**Product: three-way pipe tee for ultra-high vacuum, CF40**

**Who needs it and why**
- Laboratories and equipment builders who add a gauge, valve or small pump to an existing vacuum line.
- The tee is bolted to the line by one end of its straight run. The devices on the other two ports must then be settable to any angle about their port axes.

**Must fit**
- Three equal CF40 ports to ISO 3669: two in line, one at 90°.
- Centre to each port face: 63 mm, as in the customers' existing kits.
- Flange 69.85 ±0.75 mm across (ASTM E2734) and 12.7 mm thick; six holes for M6 or 1/4-28 bolts on a 58.7 mm circle.
- Copper gasket 48.15 x 37 x 2 mm in a 48.30 to 48.41 mm recess. Sealing edge on 41.9 mm, 0.65 mm under the face, with a 20° outer flank.

**Targets**
- Pressure down to 1e-12 mbar; helium leak rate at most 1e-10 mbar l/s.
- Bakeout at 450 °C; cooling to -196 °C.
- Air conductance along the run: at least 25 l/s in molecular flow.
- Any port carries an 8 kg device with its centre of mass up to 100 mm beyond the port face, while the tee hangs from one other port.
- Mass at most 1.1 kg.
- Installers can leak-test each gasket with helium while the flanges are fully closed.

**Business**
- 1,500 a year, in batches.
- Factory cost at most US$120.

**Maker**
- A small machining and welding shop for vacuum fittings.
- It has no equipment for forming tube, and no face-grooving tools for its lathes.

**Design reasoning**

The flange faces, the gasket and the 63 mm from centre to face are given. What I have to settle is how two ports turn, how the tubes meet, and how to join everything without trapping gas.

The 450 °C bake and 1e-12 mbar rule out rubber, grease and zinc plating, so the tee is bare metal throughout. I choose 304L stainless steel. It welds well, stays tough at -196 °C, and grows with heat almost as copper does, which keeps the gaskets loaded. 316LN would keep its edges longer through hot bakes, but it costs more.

The worst device load is at the far end of the run, with the tee hanging from the other end. The lever to the held tube end is 100 + 63 + 57.7 = 221 mm, so 78.5 N gives 17.3 N m. At the crossing it is 12.8 N m.

**Two ports that turn**

A plain flange with six holes sets a device only in 60° steps. Twelve holes would halve the step, but it would still be a step. I therefore split the flange in two: an insert carries the sealing edge and is welded to the tube, and a loose bolt ring turns round it. This takes two turned pieces where a fixed flange takes one. The port that bolts to the line can do without it, so one run end gets a fixed flange and the cost aim is served. The price is that on a line flange that can't turn, the branch points only in 60° steps.

The ring has a 48.35 mm counterbore, 7.7 mm deep, with a shoulder that presses on the insert's back. The same counterbore centres the gasket, so the insert needs no rim of its own. The insert is 48.05 mm across. The 0.3 mm of play lets the ring turn even if welding pulls the insert slightly oval.

Unbolted, the ring slides back 31.25 mm until it meets the crossing tube. Its rear bore is 39.6 mm on a 38.1 mm tube, so it hangs 0.75 mm off centre and has to find the insert again. A lead-in on the insert's back, 0.7 mm radially by 1.2 mm long, does this. With the 0.15 mm radial play and the 0.25 mm broken mouth of the counterbore, it catches 1.1 mm.

I take 350 N per mm of edge to press the copper, an estimate still to be tested. Round 41.9 mm that is 46 kN. The insert bears on the shoulder from 39.6 to 46.65 mm, or 478 mm², at 96 MPa. The 5 mm of steel behind the counterbore shears at 46,000 / (π x 48.35 x 5) = 61 MPa. Yield at room temperature is at least 170 MPa in tension, or about 98 MPa in shear.

**Two equal tubes, one seam**

A run bored from 45 mm square bar would make the branch seam a plain circle. Between the flanges it weighs (45² - 962) x 100.6 mm³, or 0.84 kg. Three standard flanges add about 0.7 kg, so it breaks the 1.1 kg limit. Tubes it is.

Conductance sets the bore. With the entrance counted, it is 12.1 d³ / (L + 1.33 d) in centimetres. Over 126 mm, a 32 mm bore gives 23.5 l/s and fails; 35 mm gives 30. I start from 40 x 3 mm tube, bore it to 35 and turn it to 38.1 mm in the same chuckings, which leaves an even 1.55 mm wall. One bar outside stresses that wall by 0.1 x 19.05 / 1.55 = 1.2 MPa.

A collar drawn out of the run would give a simple round seam, but we can't form tube. Equal tubes crossing at 90° meet on two planes at 45°, which a mill cuts easily. So the run gets a V notch and the branch a matching wedge-shaped end. A sharp V would put a corner in the seam at top and bottom. I round its nose to R4, so the torch passes without one.

All four seams are TIG welded from inside the bore, without filler and with argon on both sides. A weld from outside could leave a root gap open to the vacuum, where it would release gas for months. At the ports, each tube ends on a seat 5.3 mm behind the face, in a 38.35 mm socket. The 0.25 mm of clearance accepts a tube that has moved a little in the branch weld.

**The sealing edge and our lathes**

Each edge lies 0.65 mm under the face. When the faces meet on a 2 mm gasket, each edge has sunk (2 - 1.3) / 2 = 0.35 mm into the copper. Face and edge of the fixed flange are cut in one chucking. Without a face-grooving tool, only a small boring bar fits its recess, so I allow a 0.8 mm flat at the foot of the recess wall. It lies 1.53 mm under the face and the seated gasket reaches only 1.0 mm, so they don't touch. The insert has no wall in the way and carries the full flank.

For the helium test, each bolted disc has two opposite grooves 1.5 mm wide, midway between bolt holes. They fall from 1.1 mm deep at the recess to 3 mm at the rim. Helium thus reaches the gasket's outer edge with the faces shut, and the grooves stay just above the knife tip.

Everything is turned from bar or tube; 1,500 tees a year don't call for forging dies. The flange and rings are then drilled and grooved in one set-up. Nothing is bought in finished form, and the installer supplies bolts and gaskets.

**Rings before inserts**

1. Clean the pieces, jig the branch in its notch and weld it.
2. Face the three tube ends square and to length. I leave 0.6 mm on each for this, because the seam shrinks and pulls the branch. Cap the ends, satin-finish the tubes outside and wash the body.
3. Weld on the fixed flange.
4. Slide a ring onto each free end, counterbore outward, then seat and weld the insert. The insert can't pass the ring's 39.6 mm bore, so a forgotten ring can't be added later.
5. Check that the rings turn, leak-test, passivate and clean.

**Against the brief**

- CF40 faces: met. The flanges are 69.5 mm across and 12.7 mm thick, with 6.8 mm holes.
- 63 mm and 90°: met as designed; to be gauged after welding.
- Any angle on two ports: met. The rings turn all round, with no stop.
- Conductance: met at 30 l/s against 25, or about 29 if weld beads narrowed the whole bore to 34.5 mm.
- Device load: the held tube end sees 17,300 / 1,563 = 11 MPa. Its weld, with only 1 mm fused, sees 17,300 / 991 = 17 MPa. The saddle, fused as little, sees 13 MPa nominal; five times that for its shape is still 65 MPa, under even the 85 MPa or so of yield left at 450 °C. Met on paper for the tube; the welds and the bolted flanges are to be proof-loaded.
- Mass: met at 0.92 kg.
- Leak-test access: met.
- Pressure, leak rate and cold: the material and seams suit them; to be tested.
- Bake: not shown. Hot yield is some 85 MPa, or 49 in shear, while full gasket load puts 96 and 61 on the rings.
- Cost: not costed; material, machining and welding must be priced against US$120 before release. Turned tube and bar, 304L and a single fixed flange serve it.

Some weak spots stay open. By estimate, gasket load twists the flanges to 185 to 210 MPa at their inner edges, which is above the 170 MPa minimum yield; the standard fixes the main section, so the fixed flange, rings and inserts need a stronger steel, checked cold and at 450 °C, and then a test. 316LN is the first candidate. At the crotch the wall is 2.19 mm along the cut, and a pass set for 1.55 mm may leave some unfused, open to the air side; it needs more heat there, proved on sectioned trial welds. A ring pushed back bares the knife edge and may cock on the tube, so each turning port needs a cap that holds its ring forward; none is drawn yet. If both are pushed back together, they meet at half their travel. At 450 °C the steel keeps only about half its yield, so bolts may need retightening after a bake.

design.py (build123d, millimetres) builds the pieces and their assembly, and ends with product, the parts list, where each made piece names the folder of its shop programs. Its other words: bodies: what moves as one, the first standing still; joins: how the copies of a body hold; joints: a tree, each at 0 in the pose drawn; stops: copies that meet at the end of a range; order: each copy with the way it comes from, and how far; show: about six seconds of the product at work; part_of: the larger machine; yearly: how many are made in a year; spec: the ratings, loads, sizes and flows of such a product.

FILE: design.py
"""DN35CF (CF40) equal tee for ultra-high vacuum: one fixed and two rotatable flanges."""
from math import radians, tan
from build123d import *

# CF40 face to ISO 3669 (35CF to ASTM E2734); depths count from the front face
FLANGE_D = 69.5  # under ISO's nominal 69.9, within ASTM's 69.85 +-0.75
FLANGE_T = 12.7
BOLT_CIRCLE = 58.7
BOLT_HOLE = 6.8
BOLTS = 6
RECESS_D = 48.35  # centres the copper gasket
KNIFE_D = 41.9
KNIFE_DEPTH = 0.65
OUTER_FLANK = 20  # degrees to the face
INNER_FLANK = 30  # degrees to the axis
FLOOR_DEPTH = 1.2
TOOL_LAND = 0.8  # flat at the foot of the fixed flange's recess wall, below the gasket

# Two leak-test grooves, midway between bolt holes, falling toward the rim
GROOVE_W = 1.5
GROOVE_DEPTH = 3  # at the rim
GROOVE_SLOPE = 10
FIRST_HOLE = 180 / BOLTS  # degrees from a groove

RIM_CHAMFER = 0.5
EDGE_BREAK = 0.25

# Body of 1.5 inch tube
CENTRE_TO_FACE = 63  # of the metric CF40 tee
TUBE_D = 38.1
BORE = 35  # cleans up in 40 x 3 stock, so the wall is 1.55 where inch tube has 1.65
SADDLE_R = 4  # carries the branch seam round top and bottom without a corner
SOCKET_D = TUBE_D + 0.25  # takes the tube after the branch is welded
TUBE_SEAT = 5.3  # front face to the tube's end, under the inside weld

# Rotatable flange
INSERT_D = RECESS_D - 0.3  # the ring still turns if welding pulls the insert oval
INSERT_SEAT = 7.7  # front face to the ring's shoulder, to ISO 3669
RING_BORE = 39.6
LEAD_IN_RISE, LEAD_IN_LENGTH = 0.7, 1.2  # on the insert's back, picks up a ring that hangs on the tube

# Where the leak-test grooves stand, in degrees
FIXED_TURN = 90
RUN_RING_TURN = 71
BRANCH_RING_TURN = -34

AXIS_Z = FLANGE_D / 2
TUBE_END = CENTRE_TO_FACE - TUBE_SEAT
RING_TRAVEL = CENTRE_TO_FACE - FLANGE_T - TUBE_D / 2  # an unbolted ring slides back to the crossing tube
LEFT_PORT = (-CENTRE_TO_FACE, 0, AXIS_Z)
RIGHT_PORT = (CENTRE_TO_FACE, 0, AXIS_Z)
BRANCH_PORT = (0, -CENTRE_TO_FACE, AXIS_Z)
STEEL = "stainless steel 304L"
WELDMENT = ["Run tube-1", "Branch tube-1", "Fixed flange-1", "Insert-1", "Insert-2"]


def knife_edge(outer_d):
    """(r, z) of the sealing face: floor, steep inner flank, tip, sloping outer flank."""
    tip = KNIFE_D / 2
    foot = tip - (FLOOR_DEPTH - KNIFE_DEPTH) * tan(radians(INNER_FLANK))
    fall = (outer_d / 2 - tip) * tan(radians(OUTER_FLANK))
    return [(BORE / 2, -FLOOR_DEPTH), (foot, -FLOOR_DEPTH), (tip, -KNIFE_DEPTH), (outer_d / 2, -KNIFE_DEPTH - fall)]


def bolted_disc(inside):
    """A flange disc round an (r, z) inner profile, with its face on z = 0."""
    rim = FLANGE_D / 2
    with BuildPart() as disc:
        with BuildSketch(Plane.XZ) as section:
            Polygon(*inside, (RECESS_D / 2, 0), (rim, 0), (rim, -FLANGE_T), align=None)
            chamfer(section.vertices().group_by(Axis.X)[-1], RIM_CHAMFER)
            back, *_, face = section.vertices().group_by(Axis.Y)
            chamfer([side.sort_by(Axis.X)[0] for side in (back, face)], EDGE_BREAK)
        revolve(axis=Axis.Z)
        with PolarLocations(BOLT_CIRCLE / 2, BOLTS, FIRST_HOLE):
            Hole(BOLT_HOLE / 2)
        chamfer(disc.edges(Select.LAST).filter_by(GeomType.CIRCLE), EDGE_BREAK)
        with BuildSketch(Plane.XZ):
            run_out = rim - GROOVE_DEPTH / tan(radians(GROOVE_SLOPE))
            Polygon((run_out, 0), (rim, -GROOVE_DEPTH), (rim, 0), align=None)
            mirror(about=Plane.YZ)
        extrude(amount=GROOVE_W / 2, both=True, mode=Mode.SUBTRACT)
    return disc.part


def make_fixed_flange():
    socket = [(SOCKET_D / 2, -FLANGE_T), (SOCKET_D / 2, -TUBE_SEAT), (BORE / 2, -TUBE_SEAT)]
    seal = knife_edge(RECESS_D - 2 * TOOL_LAND)
    return bolted_disc(socket + seal + [(RECESS_D / 2, seal[-1][1])])


def make_bolt_ring():
    return bolted_disc([(RING_BORE / 2, -FLANGE_T), (RING_BORE / 2, -INSERT_SEAT), (RECESS_D / 2, -INSERT_SEAT)])


def make_insert():
    rim = INSERT_D / 2
    with BuildPart() as insert:
        with BuildSketch(Plane.XZ) as section:
            Polygon(*knife_edge(INSERT_D), (rim, LEAD_IN_LENGTH - INSERT_SEAT), (rim - LEAD_IN_RISE, -INSERT_SEAT),
                    (SOCKET_D / 2, -INSERT_SEAT), (SOCKET_D / 2, -TUBE_SEAT), (BORE / 2, -TUBE_SEAT), align=None)
            chamfer(section.vertices().group_by(Axis.Y)[0].sort_by(Axis.X)[0], EDGE_BREAK)
        revolve(axis=Axis.Z)
    return insert.part


def saddle():
    """The round-nosed 90 degree wedge, open toward -y, along which run and branch are welded."""
    with BuildPart() as wedge:
        with BuildSketch() as outline:
            Polygon((0, 0), (-TUBE_END, -TUBE_END), (TUBE_END, -TUBE_END), align=None)
            fillet(outline.vertices().sort_by(Axis.Y)[-1], SADDLE_R)
        extrude(amount=TUBE_D, both=True)
    return wedge.part


def plain_tube(plane):
    with BuildPart() as tube:
        with BuildSketch(plane):
            Circle(TUBE_D / 2)
            Circle(BORE / 2, mode=Mode.SUBTRACT)
        extrude(amount=TUBE_END, both=True)
        chamfer(tube.edges().filter_by(GeomType.CIRCLE).group_by(SortBy.RADIUS)[-1], EDGE_BREAK)
    return tube.part


def make_run_tube():
    with BuildPart() as run:
        add(plain_tube(Plane.YZ))
        add(saddle(), mode=Mode.SUBTRACT)
    return run.part


def make_branch_tube():
    with BuildPart() as branch:
        add(plain_tube(Plane.XZ))
        add(saddle(), mode=Mode.INTERSECT)
    return branch.part


if __name__ == "__main__":
    centre = Location((0, 0, AXIS_Z))
    left = Location(LEFT_PORT, (0, -90, 0))
    right = Location(RIGHT_PORT, (0, 90, 0))
    front = Location(BRANCH_PORT, (90, 0, 0))
    insert, ring = make_insert(), make_bolt_ring()
    assembly = Compound(children=[
        centre * make_run_tube(),  # Run tube-1
        centre * make_branch_tube(),  # Branch tube-1
        left * Rot(Z=FIXED_TURN) * make_fixed_flange(),  # Fixed flange-1
        right * insert,  # Insert-1
        front * insert,  # Insert-2
        right * Rot(Z=RUN_RING_TURN) * ring,  # Bolt ring-1
        front * Rot(Z=BRANCH_RING_TURN) * ring,  # Bolt ring-2
    ])

product = {
    "name": "DN35CF vacuum tee",
    "yearly": 1500,
    "pieces": {
        # The two welded tubes are satin-finished outside, as the shop has no bead blaster
        "Run tube": {"folder": "run_tube", "material": STEEL, "finish": "matt stainless steel"},
        "Branch tube": {"folder": "branch_tube", "material": STEEL, "finish": "matt stainless steel"},
        "Fixed flange": {"folder": "fixed_flange", "material": STEEL, "finish": "stainless steel"},
        "Insert": {"folder": "insert", "material": STEEL, "finish": "stainless steel"},
        "Bolt ring": {"folder": "bolt_ring", "material": STEEL, "finish": "stainless steel"},
    },
    "bodies": {"body": WELDMENT, "run ring": ["Bolt ring-1"], "branch ring": ["Bolt ring-2"]},
    # All four seams are degreased, then TIG welded without filler from inside the bore, with argon on both sides,
    # so that no root lies in the vacuum. The saddle's pass melts its inner edge to a round lip.
    # The beads are not drawn
    "joins": [["Branch tube-1", "Run tube-1", "weld"], ["Fixed flange-1", "Run tube-1", "weld"],
              ["Insert-1", "Run tube-1", "weld"], ["Insert-2", "Branch tube-1", "weld"]],
    # The rings turn all round and slide, until the installer's bolts draw them against their inserts.
    # Each has its whole travel only while the other is forward: both pushed back, they meet at half of it
    "joints": [
        {"name": "run", "type": "turn-slide", "on": "body", "moves": "run ring",
         "at": RIGHT_PORT, "axis": [-1, 0, 0], "range": [0, RING_TRAVEL]},
        {"name": "branch", "type": "turn-slide", "on": "body", "moves": "branch ring",
         "at": BRANCH_PORT, "axis": [0, 1, 0], "range": [0, RING_TRAVEL]},
    ],
    "stops": [
        {"joint": "run.slide", "at": 0, "between": ["Bolt ring-1", "Insert-1"]},
        {"joint": "run.slide", "at": RING_TRAVEL, "between": ["Bolt ring-1", "Branch tube-1"]},
        {"joint": "branch.slide", "at": 0, "between": ["Bolt ring-2", "Insert-2"]},
        {"joint": "branch.slide", "at": RING_TRAVEL, "between": ["Bolt ring-2", "Run tube-1"]},
    ],
    "order": [
        {"put": ["Run tube-1"]},
        # Welded in a jig; the three ends are then faced square and to length, and the body is made matt and washed
        {"put": ["Branch tube-1"], "from": [0, -1, 0], "travel": 20},
        {"put": ["Fixed flange-1"], "from": [-1, 0, 0], "travel": 20},
        {"put": ["Bolt ring-1"], "from": [1, 0, 0], "travel": 20},
        {"put": ["Insert-1"], "from": [1, 0, 0], "travel": 20},
        {"put": ["Bolt ring-2"], "from": [0, -1, 0], "travel": 20},
        {"put": ["Insert-2"], "from": [0, -1, 0], "travel": 20},
    ],
    "show": [
        {"move": {"branch.slide": 20}, "seconds": 1},
        {"move": {"branch.turn": 90}, "seconds": 1},
        {"move": {"branch.slide": 0}, "seconds": 1},
        {"move": {"run.slide": 20}, "seconds": 1},
        {"move": {"run.turn": 90}, "seconds": 1},
        {"move": {"run.slide": 0}, "seconds": 1},
    ],
    "part_of": "ultra-high vacuum system",
    "spec": {
        "size": [2 * CENTRE_TO_FACE, CENTRE_TO_FACE + FLANGE_D / 2, FLANGE_D],
        "grams": 920,
        "mates": [["Fixed flange-1", "CF40 flange", LEFT_PORT, [-1, 0, 0]],
                  ["Bolt ring-1", "CF40 flange", RIGHT_PORT, [1, 0, 0]],
                  ["Bolt ring-2", "CF40 flange", BRANCH_PORT, [0, -1, 0]]],
        "vacuum": WELDMENT,
        "wetted": WELDMENT,
        "mbar": 1e-12,
        "bake_c": 450,
        "range_c": [-196, 300],
        "flows": [{"of": "vacuum", "in": [-TUBE_END, 0, AXIS_Z], "out": [TUBE_END, 0, AXIS_Z], "bore": 34.5},
                  {"of": "vacuum", "in": [-TUBE_END, 0, AXIS_Z], "out": [0, -TUBE_END, AXIS_Z], "bore": 34.5}],
        "loads": [{"on": "Insert-2", "newtons": 100},  # a valve or small pump on the branch
                  {"in": "Run tube-1", "bar": 1}],
    },
}
